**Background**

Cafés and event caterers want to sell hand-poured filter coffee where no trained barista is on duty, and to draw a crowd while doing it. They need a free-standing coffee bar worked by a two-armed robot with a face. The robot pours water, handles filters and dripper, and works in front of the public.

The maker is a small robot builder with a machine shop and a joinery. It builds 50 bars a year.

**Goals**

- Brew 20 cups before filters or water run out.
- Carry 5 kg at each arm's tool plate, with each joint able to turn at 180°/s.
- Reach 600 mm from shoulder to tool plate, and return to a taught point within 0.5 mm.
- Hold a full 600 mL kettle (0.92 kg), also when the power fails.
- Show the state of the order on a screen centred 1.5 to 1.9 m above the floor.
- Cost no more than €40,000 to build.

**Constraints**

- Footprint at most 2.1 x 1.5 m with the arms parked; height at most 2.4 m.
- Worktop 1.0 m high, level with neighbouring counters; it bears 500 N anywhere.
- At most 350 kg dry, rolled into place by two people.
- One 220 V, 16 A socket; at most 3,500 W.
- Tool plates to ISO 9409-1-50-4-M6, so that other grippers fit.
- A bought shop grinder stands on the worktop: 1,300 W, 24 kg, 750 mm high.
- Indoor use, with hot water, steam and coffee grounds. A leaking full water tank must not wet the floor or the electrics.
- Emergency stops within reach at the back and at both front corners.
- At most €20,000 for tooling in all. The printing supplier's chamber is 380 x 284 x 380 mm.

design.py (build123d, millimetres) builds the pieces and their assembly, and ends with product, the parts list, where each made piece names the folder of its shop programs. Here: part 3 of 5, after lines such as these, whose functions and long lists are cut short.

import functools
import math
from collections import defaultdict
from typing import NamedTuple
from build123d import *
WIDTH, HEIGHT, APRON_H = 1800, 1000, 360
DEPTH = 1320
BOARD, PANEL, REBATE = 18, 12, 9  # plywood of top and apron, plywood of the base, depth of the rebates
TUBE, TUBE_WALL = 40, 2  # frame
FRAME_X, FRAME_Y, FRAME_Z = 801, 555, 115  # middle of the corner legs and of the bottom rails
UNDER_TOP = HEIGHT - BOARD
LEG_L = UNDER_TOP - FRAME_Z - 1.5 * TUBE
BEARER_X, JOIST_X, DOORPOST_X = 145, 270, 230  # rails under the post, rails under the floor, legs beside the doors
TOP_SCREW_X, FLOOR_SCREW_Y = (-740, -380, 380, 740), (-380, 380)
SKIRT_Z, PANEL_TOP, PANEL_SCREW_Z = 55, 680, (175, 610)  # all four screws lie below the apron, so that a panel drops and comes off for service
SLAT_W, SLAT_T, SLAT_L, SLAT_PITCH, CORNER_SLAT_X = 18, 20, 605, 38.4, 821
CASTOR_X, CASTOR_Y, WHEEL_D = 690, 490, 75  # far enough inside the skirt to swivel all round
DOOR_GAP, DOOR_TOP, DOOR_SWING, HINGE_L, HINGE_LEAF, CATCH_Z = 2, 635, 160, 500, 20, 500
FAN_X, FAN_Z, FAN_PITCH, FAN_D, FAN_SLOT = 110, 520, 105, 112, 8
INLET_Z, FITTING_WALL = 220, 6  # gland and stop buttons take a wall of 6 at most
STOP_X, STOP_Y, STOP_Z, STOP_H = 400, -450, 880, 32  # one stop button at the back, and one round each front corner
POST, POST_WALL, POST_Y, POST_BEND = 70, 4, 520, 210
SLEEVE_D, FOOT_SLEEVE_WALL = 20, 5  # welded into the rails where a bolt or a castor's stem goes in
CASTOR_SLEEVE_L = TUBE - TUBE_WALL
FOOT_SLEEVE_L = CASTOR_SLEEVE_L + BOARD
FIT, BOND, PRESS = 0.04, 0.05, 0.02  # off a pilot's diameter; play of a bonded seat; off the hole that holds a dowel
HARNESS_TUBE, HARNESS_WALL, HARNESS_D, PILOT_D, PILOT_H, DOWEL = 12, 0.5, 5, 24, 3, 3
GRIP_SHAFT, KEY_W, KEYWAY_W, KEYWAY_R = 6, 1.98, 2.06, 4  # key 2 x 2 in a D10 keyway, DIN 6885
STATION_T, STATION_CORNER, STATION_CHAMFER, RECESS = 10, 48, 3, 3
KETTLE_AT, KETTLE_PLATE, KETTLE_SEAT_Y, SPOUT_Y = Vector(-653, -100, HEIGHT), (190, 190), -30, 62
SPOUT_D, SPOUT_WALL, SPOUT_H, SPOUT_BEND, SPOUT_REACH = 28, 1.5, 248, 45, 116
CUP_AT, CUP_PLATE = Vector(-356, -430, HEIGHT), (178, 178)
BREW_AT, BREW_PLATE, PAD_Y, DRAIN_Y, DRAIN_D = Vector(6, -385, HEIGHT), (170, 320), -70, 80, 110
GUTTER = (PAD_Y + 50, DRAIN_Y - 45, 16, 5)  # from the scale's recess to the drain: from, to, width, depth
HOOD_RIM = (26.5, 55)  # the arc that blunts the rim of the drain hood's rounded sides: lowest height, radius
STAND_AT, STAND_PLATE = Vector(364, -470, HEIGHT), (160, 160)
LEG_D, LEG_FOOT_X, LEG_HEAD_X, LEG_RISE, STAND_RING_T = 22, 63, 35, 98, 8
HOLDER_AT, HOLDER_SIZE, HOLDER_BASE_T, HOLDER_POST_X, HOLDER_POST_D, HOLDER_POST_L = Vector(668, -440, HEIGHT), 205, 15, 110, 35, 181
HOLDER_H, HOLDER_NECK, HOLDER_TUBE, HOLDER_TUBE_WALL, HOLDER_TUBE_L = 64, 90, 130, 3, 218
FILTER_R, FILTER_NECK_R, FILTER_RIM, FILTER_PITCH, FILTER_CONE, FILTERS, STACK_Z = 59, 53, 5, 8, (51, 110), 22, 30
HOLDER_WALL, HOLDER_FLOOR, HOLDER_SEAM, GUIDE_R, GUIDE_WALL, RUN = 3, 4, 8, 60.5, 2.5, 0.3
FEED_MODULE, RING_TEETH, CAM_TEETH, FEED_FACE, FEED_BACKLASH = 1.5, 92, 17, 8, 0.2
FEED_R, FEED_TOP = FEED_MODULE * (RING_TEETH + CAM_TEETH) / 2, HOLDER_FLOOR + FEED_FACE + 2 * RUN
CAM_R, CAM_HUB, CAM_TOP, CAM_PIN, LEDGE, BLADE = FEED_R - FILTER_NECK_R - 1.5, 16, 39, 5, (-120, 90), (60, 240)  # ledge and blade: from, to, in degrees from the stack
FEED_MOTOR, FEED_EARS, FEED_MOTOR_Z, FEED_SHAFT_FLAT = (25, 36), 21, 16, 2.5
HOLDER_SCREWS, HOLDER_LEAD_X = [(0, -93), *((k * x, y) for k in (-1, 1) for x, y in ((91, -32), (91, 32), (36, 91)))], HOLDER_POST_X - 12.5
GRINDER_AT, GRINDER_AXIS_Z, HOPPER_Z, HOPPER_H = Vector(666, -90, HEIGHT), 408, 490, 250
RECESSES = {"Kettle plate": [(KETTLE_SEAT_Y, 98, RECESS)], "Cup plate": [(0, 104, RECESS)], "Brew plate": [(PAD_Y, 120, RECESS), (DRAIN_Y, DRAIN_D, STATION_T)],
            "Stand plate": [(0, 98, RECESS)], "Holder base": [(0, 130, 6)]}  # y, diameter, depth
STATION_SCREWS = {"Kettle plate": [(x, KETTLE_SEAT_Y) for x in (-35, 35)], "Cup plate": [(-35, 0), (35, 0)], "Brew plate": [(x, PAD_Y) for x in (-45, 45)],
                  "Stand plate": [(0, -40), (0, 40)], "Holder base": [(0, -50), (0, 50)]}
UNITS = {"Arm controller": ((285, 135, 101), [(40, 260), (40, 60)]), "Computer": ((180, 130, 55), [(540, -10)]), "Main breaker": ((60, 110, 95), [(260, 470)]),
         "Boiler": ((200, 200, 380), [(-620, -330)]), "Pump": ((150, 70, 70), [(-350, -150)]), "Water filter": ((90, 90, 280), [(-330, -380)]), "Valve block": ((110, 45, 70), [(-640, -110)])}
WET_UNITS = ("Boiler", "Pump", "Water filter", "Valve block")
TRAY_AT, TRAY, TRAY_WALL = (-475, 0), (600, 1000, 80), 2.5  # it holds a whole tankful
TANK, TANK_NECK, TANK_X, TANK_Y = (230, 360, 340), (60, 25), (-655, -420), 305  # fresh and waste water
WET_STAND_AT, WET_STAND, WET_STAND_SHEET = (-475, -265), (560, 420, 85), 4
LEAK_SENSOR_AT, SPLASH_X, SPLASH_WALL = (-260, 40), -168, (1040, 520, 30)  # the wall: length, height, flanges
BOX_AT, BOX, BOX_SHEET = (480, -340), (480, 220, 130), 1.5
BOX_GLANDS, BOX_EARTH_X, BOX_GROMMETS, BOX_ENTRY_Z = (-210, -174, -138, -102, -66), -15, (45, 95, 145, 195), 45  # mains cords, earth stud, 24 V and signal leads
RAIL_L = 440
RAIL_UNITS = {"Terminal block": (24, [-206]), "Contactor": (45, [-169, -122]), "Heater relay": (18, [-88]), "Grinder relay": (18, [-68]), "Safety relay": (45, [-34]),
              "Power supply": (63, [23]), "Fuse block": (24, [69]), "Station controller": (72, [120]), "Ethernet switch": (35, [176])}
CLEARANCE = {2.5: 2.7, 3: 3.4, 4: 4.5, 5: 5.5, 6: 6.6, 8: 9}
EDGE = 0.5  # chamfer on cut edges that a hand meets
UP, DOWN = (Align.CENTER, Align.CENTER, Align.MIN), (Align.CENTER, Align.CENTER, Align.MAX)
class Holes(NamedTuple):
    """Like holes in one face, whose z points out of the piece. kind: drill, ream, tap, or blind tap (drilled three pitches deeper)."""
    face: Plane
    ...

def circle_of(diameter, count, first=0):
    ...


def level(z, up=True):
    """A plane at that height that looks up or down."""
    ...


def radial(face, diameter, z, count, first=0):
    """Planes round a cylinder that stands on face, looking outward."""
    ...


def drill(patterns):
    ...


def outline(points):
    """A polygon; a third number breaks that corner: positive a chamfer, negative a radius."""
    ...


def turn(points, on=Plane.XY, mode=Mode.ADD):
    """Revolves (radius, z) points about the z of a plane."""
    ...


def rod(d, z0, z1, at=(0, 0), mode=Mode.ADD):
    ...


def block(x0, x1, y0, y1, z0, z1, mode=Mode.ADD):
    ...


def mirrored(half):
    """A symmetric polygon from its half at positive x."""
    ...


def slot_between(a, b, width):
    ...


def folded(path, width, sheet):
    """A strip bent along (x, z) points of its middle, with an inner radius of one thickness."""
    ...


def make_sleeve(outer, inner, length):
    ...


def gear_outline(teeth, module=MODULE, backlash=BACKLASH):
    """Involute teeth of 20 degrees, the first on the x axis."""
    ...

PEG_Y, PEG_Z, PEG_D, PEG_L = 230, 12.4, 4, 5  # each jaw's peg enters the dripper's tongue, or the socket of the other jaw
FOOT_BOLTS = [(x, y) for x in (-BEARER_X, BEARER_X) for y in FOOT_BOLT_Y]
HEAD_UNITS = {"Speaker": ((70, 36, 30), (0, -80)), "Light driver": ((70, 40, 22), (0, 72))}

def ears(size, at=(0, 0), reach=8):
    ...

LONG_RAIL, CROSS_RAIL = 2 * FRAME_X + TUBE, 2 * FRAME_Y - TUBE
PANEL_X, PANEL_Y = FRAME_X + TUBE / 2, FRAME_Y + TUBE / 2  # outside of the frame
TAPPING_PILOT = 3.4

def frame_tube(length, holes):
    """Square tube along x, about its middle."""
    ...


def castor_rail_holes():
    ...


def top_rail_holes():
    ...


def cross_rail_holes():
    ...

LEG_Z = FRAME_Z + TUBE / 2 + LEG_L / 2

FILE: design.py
def leg_holes():
    return [Holes(Plane(Rot(a, 0, 0) * Pos(0, 0, TUBE / 2)), [(z - LEG_Z, 0) for z in PANEL_SCREW_Z], TAPPING_PILOT, TUBE_WALL + 0.5) for a in (0, 90)]


def make_bottom_rail():
    return frame_tube(LONG_RAIL, [])


def make_castor_rail():
    return frame_tube(CROSS_RAIL, castor_rail_holes())


def make_top_rail():
    return frame_tube(LONG_RAIL, top_rail_holes())


def make_cross_rail():
    return frame_tube(CROSS_RAIL, cross_rail_holes())


def make_leg():
    return frame_tube(LEG_L, leg_holes())


CASTOR_H, CASTOR_TRAIL, CASTOR_STEM = FRAME_Z - TUBE / 2, 24, 25


def castor_sleeve_holes():
    return [Holes(level(0, False), [(0, 0)], 12, CASTOR_STEM + 1, "blind tap")]


def make_castor_sleeve():
    with BuildPart() as sleeve:
        rod(SLEEVE_D, 0, CASTOR_SLEEVE_L)
        drill(castor_sleeve_holes())
    return sleeve.part


def make_castor_stem():
    """Threaded stem, hexagon and king pin of a braked swivel castor; z = 0 is the face under the rail."""
    with BuildPart() as stem:
        turn([(0, -16), (7, -16), (7, -14.1), (5, -14.1), (5, 0), (6, 0), (6, CASTOR_STEM, 1), (0, CASTOR_STEM)])
        with BuildSketch():
            RegularPolygon(12, 6, major_radius=False)
        extrude(amount=-3.9)
    return stem.part


def make_castor_fork():
    axle = WHEEL_D / 2 - CASTOR_H
    with BuildPart() as fork:
        turn([(5.05, -14), (19.5, -14), (19.5, -4, 2), (5.05, -4)])
        for y in (-15.5, 18):
            extrude(Plane.XZ.offset(-y) * outline([(-8, -13), (12, -13), (CASTOR_TRAIL + 16, axle - 10, -8), (CASTOR_TRAIL - 8, axle - 10, -8)]), 2.5, dir=(0, -1, 0))
        with Locations((CASTOR_TRAIL, 0, axle)):
            Cylinder(4, 40, rotation=(90, 0, 0))
    return fork.part


def make_castor_wheel():
    with BuildPart() as wheel:
        turn([(4.05, -15), (12, -15), (12, -9), (28, -9), (28, -13), (WHEEL_D / 2, -13, -5), (WHEEL_D / 2, 13, -5), (28, 13), (28, 9), (12, 9), (12, 15), (4.05, 15)])
    return wheel.part


def board(length, width, thick, holes=()):
    with BuildPart() as panel:
        Box(length, width, thick, align=UP)
        drill(holes)
    return panel.part


def floor_screws():
    return [(x, y) for x in (-FRAME_X, FRAME_X) for y in FLOOR_SCREW_Y]


def unit_screws(wet):
    return [p for name, (size, places) in UNITS.items() if (name in WET_UNITS) == wet for at in places for p in ears(size, at)]


def splash_wall_screws():
    return [(SPLASH_X + SPLASH_WALL[2] - 10, y) for y in (-480, -160, 160, 480)]


def box_screws():
    return [(x, y) for x in (-200, 200) for y in (-70, 70)]


def floor_holes():
    pilots = unit_screws(False) + splash_wall_screws() + [(BOX_AT[0] + x, BOX_AT[1] + y) for x, y in box_screws() + RAIL_SCREWS]
    return [Holes(level(PANEL), floor_screws(), 4.5, PANEL + 1), Holes(level(PANEL), pilots, 3, PANEL + 1)]


def make_floor():
    return board(2 * PANEL_X - 2, CROSS_RAIL - 2, PANEL, floor_holes())


PANEL_H, PANEL_Z = PANEL_TOP - SKIRT_Z, (PANEL_TOP + SKIRT_Z) / 2


def panel_screws(x):
    return [(k * x, z - PANEL_Z) for k in (-1, 1) for z in PANEL_SCREW_Z]


def front_panel_holes():
    return [Holes(level(PANEL), panel_screws(FRAME_X), 4.5, PANEL + 1)]


def make_front_panel():
    return board(2 * (PANEL_X + PANEL), PANEL_H, PANEL, front_panel_holes())


def side_panel_holes():
    return [Holes(level(PANEL), panel_screws(FRAME_Y), 4.5, PANEL + 1)]


def make_side_panel():
    return board(2 * PANEL_Y, PANEL_H, PANEL, side_panel_holes())


REAR_HALF = DOORPOST_X + TUBE / 2 + 30
HINGE_X, DOOR_W, DOOR_H = REAR_HALF + DOOR_GAP / 2, PANEL_X + PANEL - REAR_HALF - 2 * DOOR_GAP, DOOR_TOP - SKIRT_Z
DOOR_Z, HINGE_SCREW_X, HINGE_SCREW_Z, HINGE_SHEET, KNUCKLE_R = (DOOR_TOP + SKIRT_Z) / 2, 13, (-210, -70, 70, 210), 2, 4


def fan_screws():
    return [(x + dx, FAN_Z - PANEL_Z + dz) for x in (-FAN_X, FAN_X) for dx, dz in ((-FAN_PITCH / 2, -FAN_PITCH / 2), (FAN_PITCH / 2, FAN_PITCH / 2))]


def fan_slots():
    return [(x, FAN_Z - PANEL_Z + 16 * k, 2 * math.sqrt((FAN_D / 2) ** 2 - (16 * k) ** 2)) for x in (-FAN_X, FAN_X) for k in range(-2, 3)]


def rear_panel_holes():
    face, through = level(PANEL), PANEL + 1
    hinges = [(k * (HINGE_X - HINGE_SCREW_X), DOOR_Z - PANEL_Z + z) for k in (-1, 1) for z in HINGE_SCREW_Z]
    return [Holes(face, panel_screws(DOORPOST_X) + fan_screws(), 4.5, through), Holes(face, hinges, 3, through), Holes(face, [(0, INLET_Z - PANEL_Z)], 40, PANEL - FITTING_WALL),
            Holes(face, [(0, INLET_Z - PANEL_Z)], 20.4, through)]


def make_rear_panel():
    """Between the doors, with the fans' slots and the mains inlet"""
    with BuildPart() as panel:
        add(board(2 * REAR_HALF, PANEL_H, PANEL, rear_panel_holes()))
        with BuildSketch():
            for x, z, length in fan_slots():
                with Locations((x, z)):
                    SlotOverall(length, FAN_SLOT)
        extrude(amount=PANEL, mode=Mode.SUBTRACT)
    return panel.part


MAGNET_D, MAGNET_T = 15, 3
CATCH_X = FRAME_X - REAR_HALF - DOOR_GAP - DOOR_W / 2


def door_holes():
    face, through = level(PANEL), PANEL + 1
    return [Holes(face, [(HINGE_SCREW_X - DOOR_GAP / 2 - DOOR_W / 2, z) for z in HINGE_SCREW_Z], 3, through),
            Holes(face, [(CATCH_X, k * (CATCH_Z - DOOR_Z)) for k in (-1, 1)], MAGNET_D + 0.1, MAGNET_T), Holes(face, [(DOOR_W / 2 - 90, 0)], 30, through)]


def make_door():
    """Its inner face is up, hinge side toward -x; alike top and bottom, so that it serves on both sides"""
    return board(DOOR_W, DOOR_H, PANEL, door_holes())


def hinge_leaf(side, knuckles):
    """The pin lies along y, KNUCKLE_R above the face that the leaf is screwed to."""
    with BuildPart() as leaf:
        block(min(side * 1, side * HINGE_LEAF), max(side * 1, side * HINGE_LEAF), -HINGE_L / 2, HINGE_L / 2, 0, HINGE_SHEET)
        with Locations(Plane((0, 0, KNUCKLE_R), (1, 0, 0), (0, 1, 0))):
            Cylinder(KNUCKLE_R + 0.3, HINGE_L, mode=Mode.SUBTRACT)
            with Locations(*[(0, 0, k * HINGE_L / 5) for k in knuckles]):
                Cylinder(KNUCKLE_R, HINGE_L / 5 - 0.4)
                with Locations((side * 3, KNUCKLE_R - HINGE_SHEET / 2, 0)):
                    Box(6, HINGE_SHEET, HINGE_L / 5 - 0.4)
            Cylinder(2 if side < 0 else 2.05, HINGE_L - 0.4, mode=Mode.ADD if side < 0 else Mode.SUBTRACT)
        drill([Holes(level(HINGE_SHEET), [(side * HINGE_SCREW_X, z) for z in HINGE_SCREW_Z], 4.5, HINGE_SHEET + 1)])
    return leaf.part


def make_hinge_fixed_leaf():
    return hinge_leaf(-1, (-2, 0, 2))


def make_hinge_door_leaf():
    return hinge_leaf(1, (-1, 1))


def make_door_magnet():
    with BuildPart() as magnet:
        rod(MAGNET_D, 0, MAGNET_T)
    return magnet.part


def make_slat():
    with BuildPart() as slat:
        Box(SLAT_W, SLAT_L, SLAT_T, align=UP)
    return slat.part


SIDE_APRON_L = DEPTH - 2 * (BOARD - REBATE)


def apron_rebates(length, at_ends):
    """One along the top takes the worktop, those at the ends the side aprons: (x0, x1, y0, y1, depth)."""
    x, y = length / 2, APRON_H / 2
    ends = [(-x - 1, BOARD - x, -y - 8, y + 8, REBATE), (x - BOARD, x + 1, -y - 8, y + 8, REBATE)]
    return [(-x - 8, x + 8, y - BOARD, y + 1, REBATE), *(ends if at_ends else [])]


def apron(length, at_ends, holes=()):
    """Inner face up."""
    with BuildPart() as panel:
        add(board(length, APRON_H, BOARD, holes))
        for *outline_xy, depth in apron_rebates(length, at_ends):
            block(*outline_xy, BOARD - depth, BOARD, Mode.SUBTRACT)
    return panel.part


def make_front_apron():
    return apron(WIDTH, True)


def stop_button_holes(x):
    return [Holes(level(BOARD), [(x, STOP_Z - HEIGHT + APRON_H / 2)], d, depth) for d, depth in ((50, BOARD - FITTING_WALL), (22.5, BOARD + 1))]


def make_rear_apron():
    return apron(WIDTH, True, stop_button_holes(STOP_X))


def make_side_apron():
    return apron(SIDE_APRON_L, False, stop_button_holes(-STOP_Y))


def make_left_side_apron():
    return apron(SIDE_APRON_L, False, stop_button_holes(STOP_Y))


STATIONS = {"Kettle plate": KETTLE_AT, "Cup plate": CUP_AT, "Brew plate": BREW_AT, "Stand plate": STAND_AT, "Holder base": HOLDER_AT}
GRINDER_CABLE, GRINDER_SCREWS = (GRINDER_AT.X + 40, GRINDER_AT.Y + 190), [(-50, 60), (50, 60)]
BIN_AT, DROP_AT, DROP_D = (520, 340), (520, 300), 150  # the bin for spent filters, just inside the right door, and the chute over it


def worktop_holes():
    face, through = level(BOARD), BOARD + 1
    screws = [(STATIONS[name].X + x, STATIONS[name].Y + y) for name, points in STATION_SCREWS.items() for x, y in points]
    screws += [(GRINDER_AT.X + x, GRINDER_AT.Y + y) for x, y in GRINDER_SCREWS]
    return [Holes(face, [DROP_AT], DROP_D + 1, through), Holes(face, screws, CLEARANCE[5], through), Holes(face, FOOT_BOLTS, SLEEVE_D + 2, through), Holes(face, [(0, POST_Y - 12)], 50, through),
            Holes(face, [(KETTLE_AT.X, KETTLE_AT.Y + SPOUT_Y - 12)], 54, through),
            Holes(face, [GRINDER_CABLE, (BREW_AT.X, BREW_AT.Y + PAD_Y), (HOLDER_AT.X + HOLDER_LEAD_X, HOLDER_AT.Y)], 14, through), Holes(face, [(BREW_AT.X, BREW_AT.Y + DRAIN_Y)], DRAIN_D + 2, through),
            Holes(level(0, False), [(x, k * FRAME_Y) for x in TOP_SCREW_X for k in (-1, 1)], 3.4, 15)]


def make_worktop():
    return board(WIDTH - 2 * (BOARD - REBATE), SIDE_APRON_L, BOARD, worktop_holes())


# ================================================================ Services in the cabinet
def appliance(size, round_body=False, plugs=0, fins=0):
    """A bought unit on its foot plate, which has a screw hole at each end."""
    length, width, high = size
    with BuildPart() as unit:
        with BuildSketch():
            RectangleRounded(length + 32, min(width, 40), 4)
        extrude(amount=2)
        with BuildSketch():
            Circle(width / 2) if round_body else RectangleRounded(length, width, min(width / 8, 8))
        extrude(amount=high)
        fillet(edges().group_by(Axis.Z)[-1], width / 8 if round_body else 2)
        if plugs:
            with Locations(Plane.XZ.offset(width / 2 - 6)), Locations((0, high / 2)), GridLocations(length / (plugs + 1), 1, plugs, 1):
                Cylinder(min(8, high / 4), 16, align=UP)
        if fins:
            with Locations((0, 0, high)), GridLocations(length / (fins + 3), 1, fins, 1):
                Box(length / (3 * fins), 0.7 * width, 3, mode=Mode.SUBTRACT)
        drill([Holes(level(2), ears(size), 4.5, 3)])
    return unit.part


def make_arm_controller():
    return appliance(UNITS["Arm controller"][0], plugs=4, fins=12)


def make_computer():
    return appliance(UNITS["Computer"][0], plugs=4, fins=10)


def make_boiler():
    return appliance(UNITS["Boiler"][0], True, 1)


def make_pump():
    return appliance(UNITS["Pump"][0], plugs=2)


def make_water_filter():
    return appliance(UNITS["Water filter"][0], True, 1)


def make_valve_block():
    return appliance(UNITS["Valve block"][0], plugs=2)


def make_main_breaker():
    """In a case of its own just inside the right door, with its lever on top."""
    size = UNITS["Main breaker"][0]
    with BuildPart() as breaker:
        add(appliance(size, plugs=2))
        block(-16, 16, -4, 4, size[2], size[2] + 10)
    return breaker.part


def make_speaker():
    return appliance(HEAD_UNITS["Speaker"][0], fins=6)


def make_light_driver():
    return appliance(HEAD_UNITS["Light driver"][0], plugs=3)


def vessel(length, width, high, wall, mouth=0):
    with BuildPart() as part:
        for inset, mode in ((0, Mode.ADD), (wall, Mode.SUBTRACT)):
            with BuildSketch(level(inset)):
                RectangleRounded(length - 2 * inset, width - 2 * inset, 25 - inset)
            extrude(amount=high - inset * (2 if mouth else 1), mode=mode)
        if mouth:
            rod(mouth + 2 * wall, high - 1, high + TANK_NECK[1])
            rod(mouth, high - 10, high + TANK_NECK[1], mode=Mode.SUBTRACT)
    return part.part


def make_drip_tray():
    return vessel(*TRAY, TRAY_WALL)


def make_tank():
    return vessel(*TANK, 2, TANK_NECK[0])


PROBE_R = 25


def make_level_probe():
    """A cap with a way for the hoses, and a rod that ends a little above the tank's floor; z = 0 lies on the neck."""
    r = TANK_NECK[0] / 2 + 2.3
    with BuildPart() as probe:
        turn([(20, 0), (r, 0), (r, -12), (r + 2.5, -12), (r + 2.5, 8, -2), (20, 8, -2)])
        rod(8, 20 - TANK[2] - TANK_NECK[1], 16, (PROBE_R, 0))
    return probe.part


def make_leak_sensor():
    with BuildPart() as sensor:
        turn([(0, 0), (22, 0), (22, 14, -4), (0, 14)])
    return sensor.part


def water_stand_path():
    y, z = (WET_STAND[1] - WET_STAND_SHEET) / 2, WET_STAND[2] - WET_STAND_SHEET / 2
    return [(-y, 0), (-y, z), (y, z), (y, 0)]


def water_stand_holes():
    return [Holes(level(WET_STAND[2]), [(x - WET_STAND_AT[0], y - WET_STAND_AT[1]) for x, y in unit_screws(True)], TAPPING_PILOT, WET_STAND_SHEET + 0.5)]


def make_water_stand():
    """A bridge in the tray, which keeps boiler, pump and valve above its brim."""
    with BuildPart() as stand:
        add(Rot(0, 0, 90) * folded(water_stand_path(), WET_STAND[0], WET_STAND_SHEET))
        drill(water_stand_holes())
    return stand.part


def splash_wall_path():
    _, high, flange = SPLASH_WALL
    return [(SPLASH_X + flange, BOX_SHEET / 2), (SPLASH_X, BOX_SHEET / 2), (SPLASH_X, high), (SPLASH_X - flange, high)]


def splash_wall_holes():
    return [Holes(level(BOX_SHEET), splash_wall_screws(), 4.5, BOX_SHEET + 0.5)]


def make_splash_wall():
    """Between the water and the electrics; its top leans over the tray."""
    with BuildPart() as guard:
        add(folded(splash_wall_path(), SPLASH_WALL[0], BOX_SHEET))
        drill(splash_wall_holes())
    return guard.part


def make_grounds_bin():
    return vessel(220, 280, 300, 2)


def make_grounds_chute():
    r = DROP_D / 2
    with BuildPart() as chute:
        turn([(r - 0.8, -480), (r, -480), (r, 0), (r + 10, 0), (r + 10, 1, -0.5), (r - 0.8, 1, -0.7)])
    return chute.part


def make_cord_grommet():
    with BuildPart() as grommet:
        turn([(3, -10), (7.7, -10, 1), (7.7, 0), (10, 0), (10, 1.5), (5, 3), (3, 3)])
    return grommet.part


def make_fan():
    with BuildPart() as fan:
        with BuildSketch():
            RectangleRounded(120, 120, 6)
            Circle(FAN_D / 2 + 2, mode=Mode.SUBTRACT)
            Circle(22)
            with PolarLocations(38, 7):
                Rectangle(44, 9, rotation=15)
        extrude(amount=25)
        drill([Holes(level(25), [(j * FAN_PITCH / 2, k * FAN_PITCH / 2) for j in (-1, 1) for k in (-1, 1)], 4.5, 26)])
    return fan.part


def panel_mount(d, front, back):
    """A bought fitting in a panel whose outer face is z = 0, without the nut behind."""
    with BuildPart() as fitting:
        turn([*front, (d / 2, 0), (d / 2, -FITTING_WALL - back, 0.5), (front[0][0], -FITTING_WALL - back)])
    return fitting.part


def make_stop_button():
    return panel_mount(22, [(0, STOP_H), (20, STOP_H, -6), (20, 20), (11, 20), (11, 10), (15, 10), (15, 0)], 40)


def make_stop_button_nut():
    return make_sleeve(32, 22, 8)


CORD_D, PLUG_T = 9, 24


def make_mains_plug():
    """The cord enters at the origin."""
    with BuildPart() as plug:
        extrude(outline(mirrored([(7, 0), (7, 18), (20, 32, -8), (20, 56, -3)])), PLUG_T / 2, both=True)
        for x, z in ((-9.5, -4), (9.5, -4), (0, 5)):
            block(x - 0.9, x + 0.9, 56, 74, z - 4, z + 4)
    return plug.part


def make_mains_gland():
    return panel_mount(20, [(CORD_D / 2, 22), (11, 22, -3), (11, 6), (13, 6), (13, 0)], 7)


def make_mains_gland_nut():
    return make_sleeve(27, 20, 5)


BOX_LIP = 16
LID_W = BOX[1] + 2 * BOX_LIP + 6


def box_base_path():
    y, z = (BOX[1] - BOX_SHEET) / 2, BOX[2] - BOX_SHEET / 2
    return [(-y - BOX_LIP, z), (-y, z), (-y, BOX_SHEET / 2), (y, BOX_SHEET / 2), (y, z), (y + BOX_LIP, z)]


def box_lid_path():
    x = (BOX[0] + BOX_SHEET) / 2 + 2
    return [(-x, 1), (-x, BOX[2] + BOX_SHEET / 2), (x, BOX[2] + BOX_SHEET / 2), (x, 1)]


def lid_screws():
    return [(x, k * (BOX[1] / 2 + BOX_LIP / 2 + 1)) for x in (-150, 150) for k in (-1, 1)]


RAIL_SCREWS = [(x, 0) for x in (-RAIL_L / 2 + 6, RAIL_L / 2 - 12)]


def switch_box_holes():
    return [Holes(level(BOX_SHEET), box_screws(), 4.5, BOX_SHEET + 0.5), Holes(level(BOX_SHEET), RAIL_SCREWS, 4.5, BOX_SHEET + 0.5), Holes(level(BOX[2]), lid_screws(), 2.3, BOX_SHEET + 0.5),
            *(Holes(Plane((0, BOX[1] / 2, BOX_ENTRY_Z), (1, 0, 0), (0, 1, 0)), [(x, 0) for x in places], d, BOX_SHEET + 0.5)
              for places, d in ((BOX_GLANDS, 20.4), (BOX_GROMMETS, 24), ([BOX_EARTH_X], CLEARANCE[5])))]


def make_switch_box():
    with BuildPart() as box:
        add(Rot(0, 0, 90) * folded(box_base_path(), BOX[0], BOX_SHEET))
        drill(switch_box_holes())
    return box.part


def switch_box_lid_holes():
    return [Holes(level(BOX[2] + BOX_SHEET), lid_screws(), 3.4, BOX_SHEET + 0.5)]


def make_switch_box_lid():
    with BuildPart() as lid:
        add(folded(box_lid_path(), LID_W, BOX_SHEET))
        drill(switch_box_lid_holes())
    return lid.part


def make_box_grommet():
    with BuildPart() as grommet:
        turn([(10, 1.5), (14, 1.5), (14, 0), (12, 0), (12, -BOX_SHEET), (13, -BOX_SHEET), (12, -BOX_SHEET - 2), (10, -BOX_SHEET - 2)])
    return grommet.part


def make_din_rail():
    """Top hat rail, EN 60715, 35 x 7.5."""
    with BuildPart() as rail:
        extrude(Plane.YZ * outline(mirrored([(13.5, 0), (13.5, 6.5), (17.5, 6.5), (17.5, 7.5), (12.5, 7.5), (12.5, 1)])), RAIL_L / 2 + 10, both=True)
        drill([Holes(level(1), RAIL_SCREWS, 4.5, 2)])
    return rail.part


def make_rail_unit(name):
    """A module whose sprung foot grips the rail."""
    side = mirrored([(17.5, 7.5), (17.5, 6.5), (16.5, 6.5), (16.5, 4), (45, 4), (45, 52), (23, 52), (23, 76, 1)])
    with BuildPart() as unit:
        extrude(Plane.YZ * outline(side), RAIL_UNITS[name][0] / 2, both=True)
        with Locations((0, 0, 52)), GridLocations(RAIL_UNITS[name][0] / 2, 68, 2, 2):
            Cylinder(2.5, 10, mode=Mode.SUBTRACT)
    return unit.part


# ================================================================ Stations
def station_plate(shape, thick, recesses, holes):
    with BuildPart() as plate:
        extrude(shape, thick)
        chamfer(edges().group_by(Axis.Z)[-1], STATION_CHAMFER)
        for y, d, depth in recesses:
            turn([(0, thick - depth), (d / 2, thick - depth), (d / 2, thick - EDGE), (d / 2 + EDGE, thick), (0, thick)], Plane((0, y, 0)), Mode.SUBTRACT)
        drill(holes)
    return plate.part


def fixing(name, thick=STATION_T - RECESS):
    return Holes(level(thick), STATION_SCREWS[name], 5, thick + 0.5, "tap")


SPOUT_CIRCLE, CELL_SCREWS = circle_of(18, 4, 45), [(-20, 0), (20, 0)]
*SPOUT_SCREWS, SPOUT_EARTH = [(x, SPOUT_Y + y) for x, y in SPOUT_CIRCLE]  # the fourth screw clamps the earth lug on the plate
LOAD_CELL_SCREWS = [(x, PAD_Y) for x, _ in CELL_SCREWS]
PLATE_UNDERSIDE = Plane((0, 0, 0), (-1, 0, 0), (0, 0, -1))


def kettle_plate_holes():
    return [fixing("Kettle plate"), Holes(level(STATION_T), [(0, SPOUT_Y)], 8, STATION_T + 0.5), Holes(PLATE_UNDERSIDE, SPOUT_SCREWS, CLEARANCE[4], STATION_T + 0.5, sink=9.2),
            Holes(PLATE_UNDERSIDE, [SPOUT_EARTH], CLEARANCE[4], STATION_T + 0.5)]


def make_kettle_plate():
    return station_plate(RectangleRounded(*KETTLE_PLATE, STATION_CORNER), STATION_T, RECESSES["Kettle plate"], kettle_plate_holes())


def cup_plate_holes():
    return [fixing("Cup plate")]


def make_cup_plate():
    return station_plate(RectangleRounded(*CUP_PLATE, STATION_CORNER), STATION_T, RECESSES["Cup plate"], cup_plate_holes())


def brew_plate_holes():
    return [fixing("Brew plate"), Holes(level(STATION_T - RECESS), [(0, PAD_Y)], 8, STATION_T), Holes(PLATE_UNDERSIDE, LOAD_CELL_SCREWS, CLEARANCE[4], STATION_T, sink=9.2)]


def make_brew_plate():
    start, end, width, depth = GUTTER
    blank = station_plate(RectangleRounded(*BREW_PLATE, STATION_CORNER), STATION_T, RECESSES["Brew plate"], brew_plate_holes())
    with BuildPart() as plate:
        add(blank)
        with BuildSketch(level(STATION_T)):
            slot_between((0, start), (0, end), width)
        extrude(amount=-depth, mode=Mode.SUBTRACT)
    return plate.part


def make_cell_grommet():
    """Seals the load cell's cable in the plate"""
    with BuildPart() as grommet:
        turn([(1.5, -1.5), (5.5, -1.5, -0.5), (5.5, 0), (4.45, 0), (4.45, STATION_T - RECESS - 0.5, 0.5), (1.5, STATION_T - RECESS - 0.5)])
    return grommet.part


LEG_DOWEL_Y, POST_DOWELS = 7, [(HOLDER_POST_X, y) for y in (-12, 12)]  # they keep leg and post from turning on their single screws


def stand_plate_holes():
    return [fixing("Stand plate"), Holes(PLATE_UNDERSIDE, [(-LEG_FOOT_X + 2, 0)], CLEARANCE[5], STATION_T + 0.5, sink=11.6),
            Holes(level(STATION_T), [(LEG_FOOT_X - 2, LEG_DOWEL_Y)], DOWEL - PRESS, 5, "ream")]


def make_stand_plate():
    return station_plate(RectangleRounded(*STAND_PLATE, STATION_CORNER), STATION_T, RECESSES["Stand plate"], stand_plate_holes())


def holder_base_holes():
    return [fixing("Holder base", HOLDER_BASE_T - RECESSES["Holder base"][0][2]), Holes(PLATE_UNDERSIDE, [(-HOLDER_POST_X, 0)], CLEARANCE[8], HOLDER_BASE_T + 0.5, sink=18.4),
            Holes(level(HOLDER_BASE_T), POST_DOWELS, 5 - PRESS, 9, "ream"), Holes(level(HOLDER_BASE_T), [(HOLDER_LEAD_X, 0)], 5, HOLDER_BASE_T + 0.5)]


def holder_outline(size, lug):
    with BuildSketch(mode=Mode.PRIVATE) as sketch:
        RectangleRounded(size, size, 55)
        with Locations((HOLDER_POST_X, 0)):
            Circle(lug / 2)
        fillet(vertices().filter_by(lambda v: abs(v.Y) < lug and v.X > 0), 12)
    return sketch.sketch


def make_holder_base():
    return station_plate(holder_outline(HOLDER_SIZE + 6, HOLDER_POST_D + 8), HOLDER_BASE_T, RECESSES["Holder base"], holder_base_holes())


def make_kettle_seat():
    """A cup on a foot, notched for the kettle's gooseneck."""
    with BuildPart() as seat:
        turn([(0, 0), (48.8, 0), (48.8, 11), (51, 11, -1), (51, 40, -1.5), (46, 40, 1), (46, 18), (36, 18), (36, 4), (0, 4)])
        with Locations(Plane.XZ.offset(40)), Locations((0, 33)):
            Cylinder(6, 20, align=UP, mode=Mode.SUBTRACT)
            Box(12, 10, 20, align=(Align.CENTER, Align.MIN, Align.MIN), mode=Mode.SUBTRACT)
    return seat.part


def make_kettle():
    with BuildPart() as kettle:
        with BuildLine(Plane.YZ) as gooseneck:
            FilletPolyline((-40, 15), (-72, 15), (-90, 129), (-120, 124), radius=16)
        turn([(0, 0), (44.5, 0, -4), (41, 100), (48, 123), (0, 123)])
        for r, mode in ((4, Mode.ADD), (3, Mode.SUBTRACT)):
            with BuildSketch(Plane((0, -40, 15), z_dir=(0, -1, 0))):
                Circle(r)
            sweep(path=gooseneck.wire(), mode=mode)
        turn([(0, 1), (43.5, 1, -3), (40, 100), (47, 123), (0, 123)], mode=Mode.SUBTRACT)
    return kettle.part


def spout_holes():
    return [Holes(Plane((0, KETTLE_SEAT_Y - SPOUT_Y, SPOUT_H - SPOUT_D / 2), (1, 0, 0), (0, 0, -1)), [(0, 0)], 8.5, 3)]


def make_spout():
    with BuildPart() as spout:
        with BuildLine():
            FilletPolyline((0, 0, 0), (0, 0, SPOUT_H), (0, -SPOUT_REACH, SPOUT_H), radius=SPOUT_BEND)
        with BuildSketch():
            Circle(SPOUT_D / 2)
            Circle(SPOUT_D / 2 - SPOUT_WALL, mode=Mode.SUBTRACT)
        sweep()
        drill(spout_holes())
    return spout.part


def spout_foot_holes():
    return [Holes(level(0, False), SPOUT_CIRCLE, 4, 10, "blind tap")]


SPOUT_PLUG_R = SPOUT_D / 2 - SPOUT_WALL - 0.2  # loose enough for the bore of tube as it is sold


def make_spout_foot():
    with BuildPart() as foot:
        turn([(4, 0, 0.3), (SPOUT_D / 2, 0, 0.3), (SPOUT_D / 2, 12), (SPOUT_PLUG_R, 12), (SPOUT_PLUG_R, 22, 0.8), (4, 22, 0.3)])
        drill(spout_foot_holes())
    return foot.part


NOZZLE_BACK = SPOUT_REACH - SPOUT_Y + KETTLE_SEAT_Y  # from the tube's end
HOSE_TAIL, NOZZLE_SHANK, NOZZLE_THREAD = NOZZLE_BACK + 22, 11, 8


def spout_cap_holes():
    return [Holes(level(-HOSE_TAIL, False), [(0, 0)], 3, HOSE_TAIL - NOZZLE_BACK),
            Holes(Plane((0, -SPOUT_PLUG_R, -NOZZLE_BACK), (1, 0, 0), (0, -1, 0)), [(0, 0)], NOZZLE_THREAD, NOZZLE_SHANK + 0.5, "blind tap", sink=10)]


def spout_cap_blank():
    shoulder_z = -NOZZLE_BACK - 8
    with BuildPart() as blank:
        turn([(0, -HOSE_TAIL), (2.5, -HOSE_TAIL, 0.4), (2.5, shoulder_z), (SPOUT_PLUG_R, shoulder_z, 0.8), (SPOUT_PLUG_R, 0), (SPOUT_D / 2, 0), (SPOUT_D / 2, 5, 1), (0, 5)])
    return blank.part


def make_spout_cap():
    """The elbow from hose to nozzle: the hose is pushed on its tail outside the tube, and the nozzle then holds it in."""
    with BuildPart() as cap:
        add(spout_cap_blank())
        drill(spout_cap_holes())
    return cap.part


def make_nozzle():
    """Screws through the tube into the cap, on PTFE tape."""
    with BuildPart() as nozzle:
        turn([(2, -20), (7, -20, 1), (7, 0), (NOZZLE_THREAD / 2, 0), (NOZZLE_THREAD / 2, NOZZLE_SHANK, 0.8), (2, NOZZLE_SHANK)])
    return nozzle.part


def make_cup():
    """White serving cup with a waist for the gripper."""
    with BuildPart() as cup:
        turn([(0, 0), (50, 0, -2), (41.5, 63), (38, 64), (38.5, 93), (40, 94), (42, 128, -1), (39, 128, -1), (35.5, 93), (35, 62), (46, 4, -4), (0, 4)])
    return cup.part


def load_cell_holes():
    return [Holes(level(0, False), CELL_SCREWS, 4, 6.5), Holes(level(9), [(0, 0)], 4, 7.5)]


def make_load_cell():
    with BuildPart() as cell:
        turn([(0, 0), (30, 0), (30, 6, 1), (10, 6), (10, 9), (0, 9)])
        drill(load_cell_holes())
    return cell.part


def brew_pad_holes():
    return [Holes(level(7), [(0, 0)], CLEARANCE[4], 5.5, sink=9.2)]


def brew_pad_blank():
    with BuildPart() as blank:
        turn([(0, 2), (61, 2), (61, -2), (65, -2, 0.8), (65, 7, -3), (0, 7)])
    return blank.part


def make_brew_pad():
    with BuildPart() as pad:
        add(brew_pad_blank())
        drill(brew_pad_holes())
    return pad.part


def make_drain_hood():
    """A funnel through the worktop, with a splash wall round its back and a window under its flange for the gutter."""
    r = DRAIN_D / 2 - 0.3
    with BuildPart() as hood:
        turn([(7.5, -95), (10, -95), (10, -70), (r, -40), (r, 0), (72, 0), (72, 40, -1.2), (69, 40, -1.2), (69, 3), (r - 3, 3, -2), (r - 3, -38.5), (7.5, -68.5)])
        extrude(Plane.YZ * outline([(-80, 3), (-55, 3), (-10, 40, -25), (80, 40), (80, 50), (-80, 50)]), 80, both=True, mode=Mode.SUBTRACT)
        extrude(Plane.XZ * outline(mirrored([(73, -100), (73, 41, -26)])), 80, both=True, mode=Mode.INTERSECT)
        with Locations((0, 0, sum(HOOD_RIM))):
            Cylinder(HOOD_RIM[1], 160, rotation=(0, 90, 0), mode=Mode.SUBTRACT)
        block(-GUTTER[2] / 2, GUTTER[2] / 2, -r - 1, 0, -GUTTER[3] - 0.5, 0, Mode.SUBTRACT)
    return hood.part


LEG_LEAN = math.degrees(math.atan2(LEG_FOOT_X - LEG_HEAD_X, LEG_RISE))
LEG_LENGTH = math.hypot(LEG_FOOT_X - LEG_HEAD_X, LEG_RISE)


def leg_ends():
    """The two level faces of the leaning leg, which is drawn along z."""
    return [Plane(Pos(0, 0, z) * Rot(0, LEG_LEAN + flip, 0)) for z, flip in ((0, 180), (LEG_LENGTH, 0))]


def stand_leg_holes():
    return [*(Holes(end, [(2, 0)], 5, 10, "blind tap") for end in leg_ends()),
            *(Holes(end, [(2, LEG_DOWEL_Y)], d, 5, "ream") for end, d in zip(leg_ends(), (DOWEL + 0.03, DOWEL - PRESS)))]


def make_stand_leg():
    with BuildPart() as leg:
        rod(LEG_D, -10, LEG_LENGTH + 10)
        for end in leg_ends():
            split(bisect_by=end, keep=Keep.BOTTOM)
        drill(stand_leg_holes())
    return leg.part

def stand_ring_holes():
    return [Holes(level(STAND_RING_T), [(LEG_HEAD_X + 2, 0)], CLEARANCE[5], STAND_RING_T + 0.5, sink=11.6),
            Holes(level(0, False), [(LEG_HEAD_X + 2, -LEG_DOWEL_Y)], DOWEL + 0.03, 5, "ream")]


def make_stand_ring():
    with BuildPart() as ring:
        turn([(22, 0, 0.5), (52, 0, 1.5), (52, STAND_RING_T, 0.5), (22, STAND_RING_T, 0.5)])
        drill(stand_ring_holes())
    return ring.part


TONGUE_W, TONGUE_R, TONGUE_PEGS = 36, 106, 83  # width, reach and peg holes of the flat tongue behind the dripper


def make_dripper_collar():
    """The glass is bedded in it with silicone. The jaws close on both faces of its tongue, and their pegs lock it against turning."""
    with BuildPart() as collar:
        turn([(17, -5), (21.5, -5, 0.5), (21.5, 0), (48, 0, -1), (48, 8, -3), (19.5, 8), (17, 3)])
        extrude(outline(mirrored([(TONGUE_W / 2, 36), (TONGUE_W / 2, TONGUE_R, -6)])), 8, dir=(0, 0, 1))
        drill([Holes(level(8), [(k * PEG_Z, TONGUE_PEGS) for k in (-1, 1)], PEG_D + 0.5, 9)])
    return collar.part


def make_dripper():
    """Ribbed glass cone; z = 0 is the top of its collar."""
    with BuildPart() as dripper:
        turn([(17, -5), (19.5, 0), (53, 72), (55, 73), (55, 75), (51.5, 75), (14.5, -5)])
        with BuildPart(mode=Mode.PRIVATE) as flute:
            extrude(Plane.XZ * outline([(20, 3), (22.4, 3), (53.6, 70), (51, 70)]), 1, both=True)
        with PolarLocations(0, 20):
            add(flute.part)
    return dripper.part


POST_SEAM = (12, 1.3, HOLDER_POST_D / 2 - 0.5)  # the groove above the post's foot: height, width, radius


def holder_post_holes():
    ends = (level(0, False), level(HOLDER_POST_L))
    return [*(Holes(end, [(-11, 0)], 9.5, HOLDER_POST_L / 2 + 1) for end in ends), *(Holes(end, [(0, 0)], 8, 18, "blind tap") for end in ends),
            *(Holes(end, [(0, y) for _, y in POST_DOWELS], d, 9, "ream") for end, d in zip(ends, (5.03, 5 - PRESS)))]


def holder_post_blank():
    with BuildPart() as blank:
        turn([(0, 0), (HOLDER_POST_D / 2, 0, 0.8), (HOLDER_POST_D / 2, HOLDER_POST_L, 0.8), (0, HOLDER_POST_L)])
    return blank.part


def make_holder_post():
    with BuildPart() as post:
        add(holder_post_blank())
        turn([(r, POST_SEAM[0] + z) for r, z in ((POST_SEAM[2], 0), (HOLDER_POST_D, 0), (HOLDER_POST_D, POST_SEAM[1]), (POST_SEAM[2], POST_SEAM[1]))], mode=Mode.SUBTRACT)
        drill(holder_post_holes())
    return post.part


HOLDER_LUG_H = HOLDER_H + 12


def cam_pins():
    return circle_of(2 * FEED_R, 4, 45)


def feed_motor_screws():
    return [(k * FEED_EARS, FEED_R) for k in (-1, 1)]


def holder_body(inset):
    with BuildPart(mode=Mode.PRIVATE) as body:
        with BuildSketch():
            RectangleRounded(HOLDER_SIZE - 2 * inset, HOLDER_SIZE - 2 * inset, 55 - inset)
        extrude(amount=HOLDER_NECK - inset)
        turn([(0, 0), (100, 0), (130, HOLDER_SEAM), (130, HOLDER_H - 12 - inset), (100, HOLDER_H - inset), (HOLDER_TUBE / 2 + 4.2, HOLDER_NECK - inset), (0, HOLDER_NECK - inset)], mode=Mode.INTERSECT)
    return body.part


def make_holder_housing():
    """Carries the clear tube, and guides the stack of filters past the four cams, which reach in through windows."""
    seat = HOLDER_TUBE / 2 + 0.2
    with BuildPart() as part:
        add(holder_body(0))
        with BuildPart(mode=Mode.SUBTRACT):
            add(holder_body(HOLDER_WALL))
            rod(2 * HOLDER_SIZE, -1, HOLDER_SEAM)
            turn([(0, FEED_TOP), (seat + 0.8, FEED_TOP), (seat + 0.8, HOLDER_H), (seat + 3, HOLDER_H + 6), (seat + 3, HOLDER_NECK), (0, HOLDER_NECK)], mode=Mode.SUBTRACT)
            block(seat, HOLDER_POST_X, -6, 6, FEED_TOP + 2, HOLDER_NECK, Mode.SUBTRACT)
            for at in cam_pins():
                rod(2 * CAM_R + 2, 0, CAM_TOP + RUN, at)
                rod(14, CAM_TOP + RUN, HOLDER_NECK, at, Mode.SUBTRACT)
            for at in HOLDER_SCREWS:
                rod(8, HOLDER_SEAM, HOLDER_NECK, at, Mode.SUBTRACT)
        for at in HOLDER_SCREWS:
            rod(8, HOLDER_FLOOR, HOLDER_SEAM + 1, at)
        rod(HOLDER_POST_D, 0, HOLDER_LUG_H, (HOLDER_POST_X, 0))
        turn([(0, 0), (GUIDE_R, 0), (GUIDE_R, HOLDER_NECK - 12), (GUIDE_R + 1.5, HOLDER_NECK - 10), (seat, HOLDER_NECK - 10), (seat, HOLDER_NECK + 1), (0, HOLDER_NECK + 1)], mode=Mode.SUBTRACT)
        drill([Holes(level(HOLDER_LUG_H), [(HOLDER_POST_X, 0)], CLEARANCE[8], HOLDER_LUG_H + 1), Holes(level(0, False), POST_DOWELS, 5.2, 9),
               Holes(level(HOLDER_FLOOR, False), [(x, -y) for x, y in HOLDER_SCREWS], 2.3, 12), Holes(level(CAM_TOP + RUN, False), cam_pins(), CAM_PIN + 0.2, 13, sink=7),
               Holes(level(0, False), [(HOLDER_LEAD_X, 0)], 6, 50)])
        with BuildSketch(level(32)):
            slot_between((HOLDER_LEAD_X - 0.7, 0.8), (HOLDER_LEAD_X - 14, 16), 5.5)
        extrude(amount=17, mode=Mode.SUBTRACT)
    return part.part


def make_holder_floor():
    """Carries the feed: a collar for the ring gear, the cams' pins, and two posts for the gear motor."""
    with BuildPart() as floor:
        add(holder_body(0))
        split(bisect_by=level(HOLDER_SEAM), keep=Keep.BOTTOM)
        with BuildSketch(level(HOLDER_FLOOR)):
            RectangleRounded(HOLDER_SIZE - 2 * HOLDER_WALL, HOLDER_SIZE - 2 * HOLDER_WALL, 55 - HOLDER_WALL)
            Circle(104, mode=Mode.INTERSECT)
        extrude(amount=HOLDER_SEAM, mode=Mode.SUBTRACT)
        turn([(0, 1), (GUIDE_R + GUIDE_WALL, 1), (GUIDE_R + GUIDE_WALL, FEED_TOP, 0.5), (0, FEED_TOP)])
        for at in feed_motor_screws():
            rod(8, 1, FEED_MOTOR_Z, at)
        rod(2 * GUIDE_R + 0.6, -1, FEED_TOP + 1, mode=Mode.SUBTRACT)
        rod(HOLDER_POST_D + 2 * RUN, -1, FEED_TOP, (HOLDER_POST_X, 0), Mode.SUBTRACT)
        drill([Holes(level(HOLDER_FLOOR), HOLDER_SCREWS, CLEARANCE[3], HOLDER_FLOOR + 1), Holes(level(HOLDER_FLOOR), cam_pins(), CAM_PIN + 0.2, HOLDER_FLOOR - 1.2),
               Holes(level(FEED_MOTOR_Z), feed_motor_screws(), 2.3, 10)])
    return floor.part


def feed_gear(teeth):
    extrude(level(HOLDER_FLOOR + RUN) * gear_outline(teeth, FEED_MODULE, FEED_BACKLASH), FEED_FACE, dir=(0, 0, 1))


def make_feed_ring():
    """Keeps the four cams in step."""
    with BuildPart() as ring:
        feed_gear(RING_TEETH)
        rod(2 * (GUIDE_R + GUIDE_WALL + RUN), 0, FEED_TOP, mode=Mode.SUBTRACT)
    return ring.part


def make_feed_cam():
    """At rest its x points to the stack, which stands on the ledge. In one turn the blade slips in under the second rim, the ledge lets the lowest filter fall
    onto the base, and the blade then drops the stack on the ledge again."""
    gap = STACK_Z + FILTER_RIM
    with BuildPart() as cam:
        feed_gear(CAM_TEETH)
        turn([(0, FEED_TOP - 1), (CAM_HUB / 2, FEED_TOP - 1), (CAM_HUB / 2, CAM_TOP, 0.5), (0, CAM_TOP)])
        for (start, end), shelf in ((LEDGE, [(4, STACK_Z - 3), (CAM_R, STACK_Z - 3, 0.5), (CAM_R, STACK_Z), (4, STACK_Z)]),
                                    (BLADE, [(4, gap + 0.6), (CAM_R, gap + 0.6), (CAM_R, gap + 1.6), (CAM_R - 5, gap + 2.4), (4, gap + 2.4)])):
            revolve((Rot(0, 0, start) * (Plane.XZ * outline(shelf))).faces(), Axis.Z, end - start)
        rod(CAM_PIN + RUN, 0, CAM_TOP, mode=Mode.SUBTRACT)
    return cam.part


def flatted_circle(play):
    with BuildSketch(mode=Mode.PRIVATE) as sketch:
        Circle(GRIP_SHAFT / 2 + play)
        with Locations((FEED_SHAFT_FLAT + play, 0)):
            Rectangle(5, 10, align=(Align.MIN, Align.CENTER), mode=Mode.SUBTRACT)
    return sketch.sketch


def make_feed_pinion():
    with BuildPart() as pinion:
        feed_gear(CAM_TEETH)
        with BuildSketch():
            add(flatted_circle(0.1))
        extrude(amount=FEED_TOP, mode=Mode.SUBTRACT)
    return pinion.part


def make_feed_motor():
    """Its ears lie on the two posts, and its shaft points down."""
    with BuildPart() as motor:
        rod(FEED_MOTOR[0], FEED_MOTOR_Z, FEED_MOTOR_Z + FEED_MOTOR[1])
        with BuildSketch(level(FEED_MOTOR_Z)):
            slot_between((-FEED_EARS, 0), (FEED_EARS, 0), 8)
        extrude(amount=2)
        drill([Holes(level(FEED_MOTOR_Z + 2), circle_of(2 * FEED_EARS, 2), CLEARANCE[3], 3), Holes(level(FEED_MOTOR_Z, False), [(0, 0)], GRIP_SHAFT + 0.1, 8.1)])
    return motor.part


def make_feed_motor_shaft():
    with BuildPart() as shaft:
        with BuildSketch(level(HOLDER_FLOOR + 1)):
            add(flatted_circle(0))
        extrude(amount=FEED_FACE)
        rod(GRIP_SHAFT, HOLDER_FLOOR + 1 + FEED_FACE, FEED_MOTOR_Z + 8)
    return shaft.part


def make_holder_cap():
    with BuildPart() as cap:
        turn([(4.5, 0), (HOLDER_POST_D / 2, 0, 0.5), (HOLDER_POST_D / 2, 9, 1.5), (9.2, 9), (4.5, 4.3)])
    return cap.part


def make_holder_tube():
    return make_sleeve(HOLDER_TUBE, HOLDER_TUBE - 2 * HOLDER_TUBE_WALL, HOLDER_TUBE_L)


def make_holder_lid():
    r = HOLDER_TUBE / 2
    with BuildPart() as lid:
        turn([(0, 0), (r + 0.4, 0), (r + 0.4, -9, 0.5), (r + 3, -9, 0.5), (r + 3, 6, 1.5), (0, 6)])
    return lid.part


STACK_H = FILTER_PITCH * FILTERS + 15


def make_filter_stack():
    """Nested paper cones, tip up, each on a stiff rim that will lie on the dripper's edge."""
    rims = [(r, FILTER_PITCH * k + z) for k in range(FILTERS) for r, z in ((FILTER_R, 0), (FILTER_R, FILTER_RIM), (FILTER_NECK_R, FILTER_RIM), (FILTER_NECK_R, FILTER_PITCH))]
    with BuildPart() as stack:
        turn([(FILTER_CONE[0], 0), *rims, (48, FILTER_PITCH * FILTERS), (41, STACK_H), (0, STACK_H), (0, FILTER_CONE[1])])
    return stack.part


def make_top_filter():
    with BuildPart() as cone:
        turn([(0, 0), (40, 0), (26, 34), (2, 74), (0, 74)])
    return cone.part


GRINDER_BARREL = Plane((0, 0, GRINDER_AXIS_Z), (1, 0, 0), (0, -1, 0))
CHUTE_Y, CHUTE_Z, THROAT_Y = -105, 228, -35
GRINDER_FEET = Holes(PLATE_UNDERSIDE, GRINDER_SCREWS, 5, 10)
GRINDER_PADS, GRINDER_PAD = [(k * x, y) for k in (-1, 1) for x, y in ((98, -116), (68, 132))], (20, 8)


def make_grinder():
    """Shop grinder: foot, tapering column, the vented motor barrel with the burr housing at its front, and the bean gate under the hopper."""
    with BuildPart() as grinder:
        block(-60, 60, 0, 110, 0, GRINDER_PAD[1])
        loft([level(z) * outline(mirrored([(113 - k, -130 + k, -12), (85 - k / 2, -20), (85 - k / 2, 150 - k, -20)])) for z, k in ((GRINDER_PAD[1], 0), (14, 0), (40, 24))], ruled=True)
        for z, w, d in ((40, 144, 170), (GRINDER_AXIS_Z - 50, 98, 120)):
            with BuildSketch(level(z)):
                with Locations((0, 20)):
                    RectangleRounded(w, d, 25)
        loft()
        turn([(0, -100), (74, -100, -25), (74, 56), (72, 56), (72, 60), (78, 60, 2), (78, 140, -8), (62, 150), (0, 150)], GRINDER_BARREL)
        rod(70, GRINDER_AXIS_Z, HOPPER_Z, (0, THROAT_Y))
        with Locations((0, THROAT_Y, HOPPER_Z - 22)):
            Box(92, 130, 22, align=UP)
        rod(50, CHUTE_Z, GRINDER_AXIS_Z, (0, CHUTE_Y))
        rod(56, HOPPER_Z - 20, HOPPER_Z, (0, THROAT_Y), Mode.SUBTRACT)
        with Locations(*radial(GRINDER_BARREL, 2 * 74, -45, 2)), GridLocations(60, 7, 2, 7):
            Box(24, 3, 8, align=DOWN, mode=Mode.SUBTRACT)
        drill([GRINDER_FEET, Holes(GRINDER_BARREL.offset(150), circle_of(2 * 66, 2), 8, 9)])
    return grinder.part


def make_grinder_foot():
    with BuildPart() as foot:
        turn([(0, 0), (GRINDER_PAD[0] / 2 - 2, 0, -1), (GRINDER_PAD[0] / 2, GRINDER_PAD[1]), (0, GRINDER_PAD[1])])
    return foot.part


def make_grinder_dial():
    """A scale ring and a fluted knob."""
    with BuildPart() as dial:
        turn([(0, 150), (52, 150), (52, 162, -3), (30, 166), (26, 195, -5), (0, 195)], GRINDER_BARREL)
        with Locations(GRINDER_BARREL.offset(170)), PolarLocations(32, 10):
            Cylinder(6, 30, align=UP, mode=Mode.SUBTRACT)
    return dial.part


def make_hopper():
    with BuildPart() as hopper:
        with BuildSketch(Plane.XZ):
            with BuildLine():
                bowl = [(36, 72), (64, 118), (85, 162), (101, 225), (105, HOPPER_H)]
                Spline(bowl)
                Spline([(r - 2.5, z) for r, z in bowl])
                Line(bowl[-1], (bowl[-1][0] - 2.5, HOPPER_H))
                Polyline(bowl[0], (36, 0), (27.9, 0), (27.9, -20), (25, -20), (25, 3), (33.5, 10), (33.5, 72))
            make_face()
        revolve(axis=Axis.Z)
    return hopper.part


def make_hopper_lid():
    with BuildPart() as lid:
        turn([(0, 6), (102, 6), (102, 0), (105.5, 0), (105.5, -10), (108.5, -10), (108.5, 10, -4), (0, 12)])
    return lid.part


def make_dosing_cup():
    """Clips over the grinder's chute, whose mouth is at z = 0."""
    with BuildPart() as cup:
        turn([(0, -78), (24.5, -78, -3), (29, 0), (29, 8), (25, 8), (25, 0), (28, -1), (23.7, -77.2, -2), (0, -77.2)])
    return cup.part


# ================================================================ Where each copy lies, what it moves with, and the order in which it goes on
PLACES, BODIES, SCREWS = defaultdict(list), defaultdict(list), {}
JOINS, JOINTS, COUPLES, LOOPS, DRIVES, TOOLS, STOPS, CABLES = [], [], [], [], [], [], [], []
HERE, FLIP, BELOW = Location(), Rot(180, 0, 0), (0, 0, -1)


def listed(vector):
    return [round(v, 5) for v in vector]


def spot_in(place, *point):
    return (place * Pos(*point)).position


def way_in(place, way=(0, 0, 1)):
    return spot_in(place, *way) - place.position


def join(kind, first, *others):
    JOINS.extend([other, first, kind] for other in others)


def hinge(name, on, moves, place, span=None, **words):
    """About the z of a place."""
    JOINTS.append({"name": name, "type": "hinge", "on": on, "moves": moves, "at": listed(place.position), "axis": listed(way_in(place)), **({"range": list(span)} if span else {}), **words})


class Bench:
    """The steps in which a group is built. Its pieces belong to one body, unless a step names another."""

    def __init__(self, name, body="frame"):
        self.name, self.body, self.steps = name, body, []

    def step(self, names, way, travel, then=None):
        """They come from way; then: a further move, which leads out where that line is blocked."""
        self.steps.append({"put": names, **({"path": [listed(Vector(way).normalized() * travel), listed(then)]} if then else {"from": listed(way), "travel": travel})})

    def together(self, parts, way, travel, then=None):
        """parts: (piece, place, body)"""
        names = []
        for piece, place, body in parts:
            PLACES[piece].append(place)
            names.append(f"{piece}-{len(PLACES[piece])}")
            BODIES[body or self.body].append(names[-1])
        self.step(names, way, travel, then)
        return names

    def put_all(self, piece, places, way=(0, 0, 1), travel=60, body=None, then=None):
        """way is taken in the piece's own frame."""
        return self.together([(piece, place, body) for place in places], way_in(places[0], way), travel, then)

    def put(self, piece, place, way=(0, 0, 1), travel=60, body=None):
        return self.put_all(piece, [place], way, travel, body)[0]

    def screws(self, standard, d, length, face, points=((0, 0),), then=None, deep=0):
        """Their heads bear on face, which may lie deep in a hole."""
        kind, thread = {"ISO4762": ("Cap", "M"), "ISO10642": ("Countersunk", "M"), "ISO7380": ("Button", "M"), "TAPPING": ("Tapping", "")}[standard]
        piece = f"{kind} screw {thread}{d}x{length}"
        SCREWS[piece] = f"{standard} {thread}{d}x{length}"
        return self.put_all(piece, [face * Pos(p) for p in points], travel=deep + length + 2, then=then)

    def dowels(self, d, length, face, points, sunk, into):
        SCREWS[f"Dowel {d}x{length}"] = f"ISO2338 {d}x{length}"
        join("press", into, *(names := self.put_all(f"Dowel {d}x{length}", [face * Pos(x, y, -sunk) for x, y in points], travel=length + 2)))
        return names

    def fit(self, group, way, travel):
        self.steps.append({"group": group.name, "steps": group.steps})
        self.step([f"@{group.name}"], way, travel)


def cable(d, finish, *runs):
    """runs: (body, place, points in that place). The points are corners, which the cable rounds."""
    corners = [(body, spot_in(place, *point)) for body, place, points in runs for point in points]
    legs = [b - a for (_, a), (_, b) in zip(corners, corners[1:])]
    through = [[corners[0][0], listed(corners[0][1]), listed(legs[0].normalized())]]
    for (body, corner), before, after in zip(corners[1:], legs, legs[1:]):
        reach = min(3.2 * d * math.tan(math.radians(before.get_angle(after)) / 2), before.length - 0.3, after.length - 0.3)
        ends = [(corner - before.normalized() * reach, before), (corner + after.normalized() * reach, after)] if reach > 0.5 else [(corner, after)]
        through += [[body, listed(point), listed(way.normalized())] for point, way in ends]
    CABLES.append({"d": d, "finish": finish, "through": [*through, [corners[-1][0], listed(corners[-1][1]), listed(legs[-1].normalized())]]})


def wall(normal, distance, z):
    """An upright face that looks along normal, with its y up."""
    return Plane(Vector(*normal) * distance + Vector(0, 0, z), Vector(0, 0, 1).cross(Vector(*normal)), normal).location


ORDER = Bench("bar")
UPWARD, FRONT, BACK, LEFT, RIGHT = Vector(0, 0, 1), (0, -1, 0), (0, 1, 0), (-1, 0, 0), (1, 0, 0)


# ---------------------------------------------------------------- Frame and services
def weld_frame():
    """Gives the two rear corner legs, on which the doors' magnets catch."""
    top_z, bottom, top, catches = UNDER_TOP - TUBE / 2, {}, {}, {}
    for y in (-FRAME_Y, FRAME_Y):
        bottom[y] = ORDER.put("Bottom rail", Pos(0, y, FRAME_Z))
    for x in (-CASTOR_X, CASTOR_X):
        rail = ORDER.put("Castor rail", Pos(x, 0, FRAME_Z) * Rot(0, 0, 90))
        join("weld", rail, *bottom.values(), *ORDER.put_all("Castor sleeve", [Pos(x, y, CASTOR_H + TUBE_WALL) for y in (-CASTOR_Y, CASTOR_Y)]))
    for rail in ORDER.put_all("Cross rail", [Pos(k * x, 0, FRAME_Z) * Rot(0, 0, 90) for x in (JOIST_X, FRAME_X) for k in (-1, 1)]):
        join("weld", rail, *bottom.values())
    legs = [(-FRAME_X, -FRAME_Y, 0), (FRAME_X, -FRAME_Y, 90), (FRAME_X, FRAME_Y, 180), (-FRAME_X, FRAME_Y, 270), (0, -FRAME_Y, 0), (-DOORPOST_X, FRAME_Y, 180), (DOORPOST_X, FRAME_Y, 180)]
    names = ORDER.put_all("Leg", [Pos(x, y, LEG_Z) * Rot(0, 0, angle) * Rot(0, -90, 0) for x, y, angle in legs], (1, 0, 0))
    for y in (-FRAME_Y, FRAME_Y):
        top[y] = ORDER.put("Top rail", Pos(0, y, top_z))
    for leg, (x, y, _) in zip(names, legs):
        join("weld", leg, bottom[y], top[y])
        catches[x, y] = leg
    bearers = ORDER.put_all("Cross rail", [Pos(k * x, 0, top_z) * Rot(0, 0, 90) for x in (BEARER_X, FRAME_X) for k in (-1, 1)])
    for rail in bearers:
        join("weld", rail, *top.values())
    for x, y in FOOT_BOLTS:
        join("weld", top.get(y, bearers[x > 0]), ORDER.put("Foot sleeve", Pos(x, y, HEIGHT - FOOT_SLEEVE_L)))
    return {k: catches[k * FRAME_X, FRAME_Y] for k in (-1, 1)}


def fit_castors():
    """Their stems go in with thread lock."""
    for n, (x, y) in enumerate(((j * CASTOR_X, k * CASTOR_Y) for j in (-1, 1) for k in (-1, 1)), 1):
        fork = Pos(x, y, CASTOR_H) * Rot(0, 0, 90 if y < 0 else -90)
        axle = fork * Pos(CASTOR_TRAIL, 0, WHEEL_D / 2 - CASTOR_H) * Rot(90, 0, 0)
        ORDER.together([("Castor stem", fork, None), ("Castor fork", fork, f"castor {n} fork"), ("Castor wheel", axle, f"castor {n}")], -UPWARD, 70)
        hinge(f"castor {n} swivel", "frame", f"castor {n} fork", fork * Pos(0, 0, -9))
        hinge(f"castor {n}", f"castor {n} fork", f"castor {n}", axle)
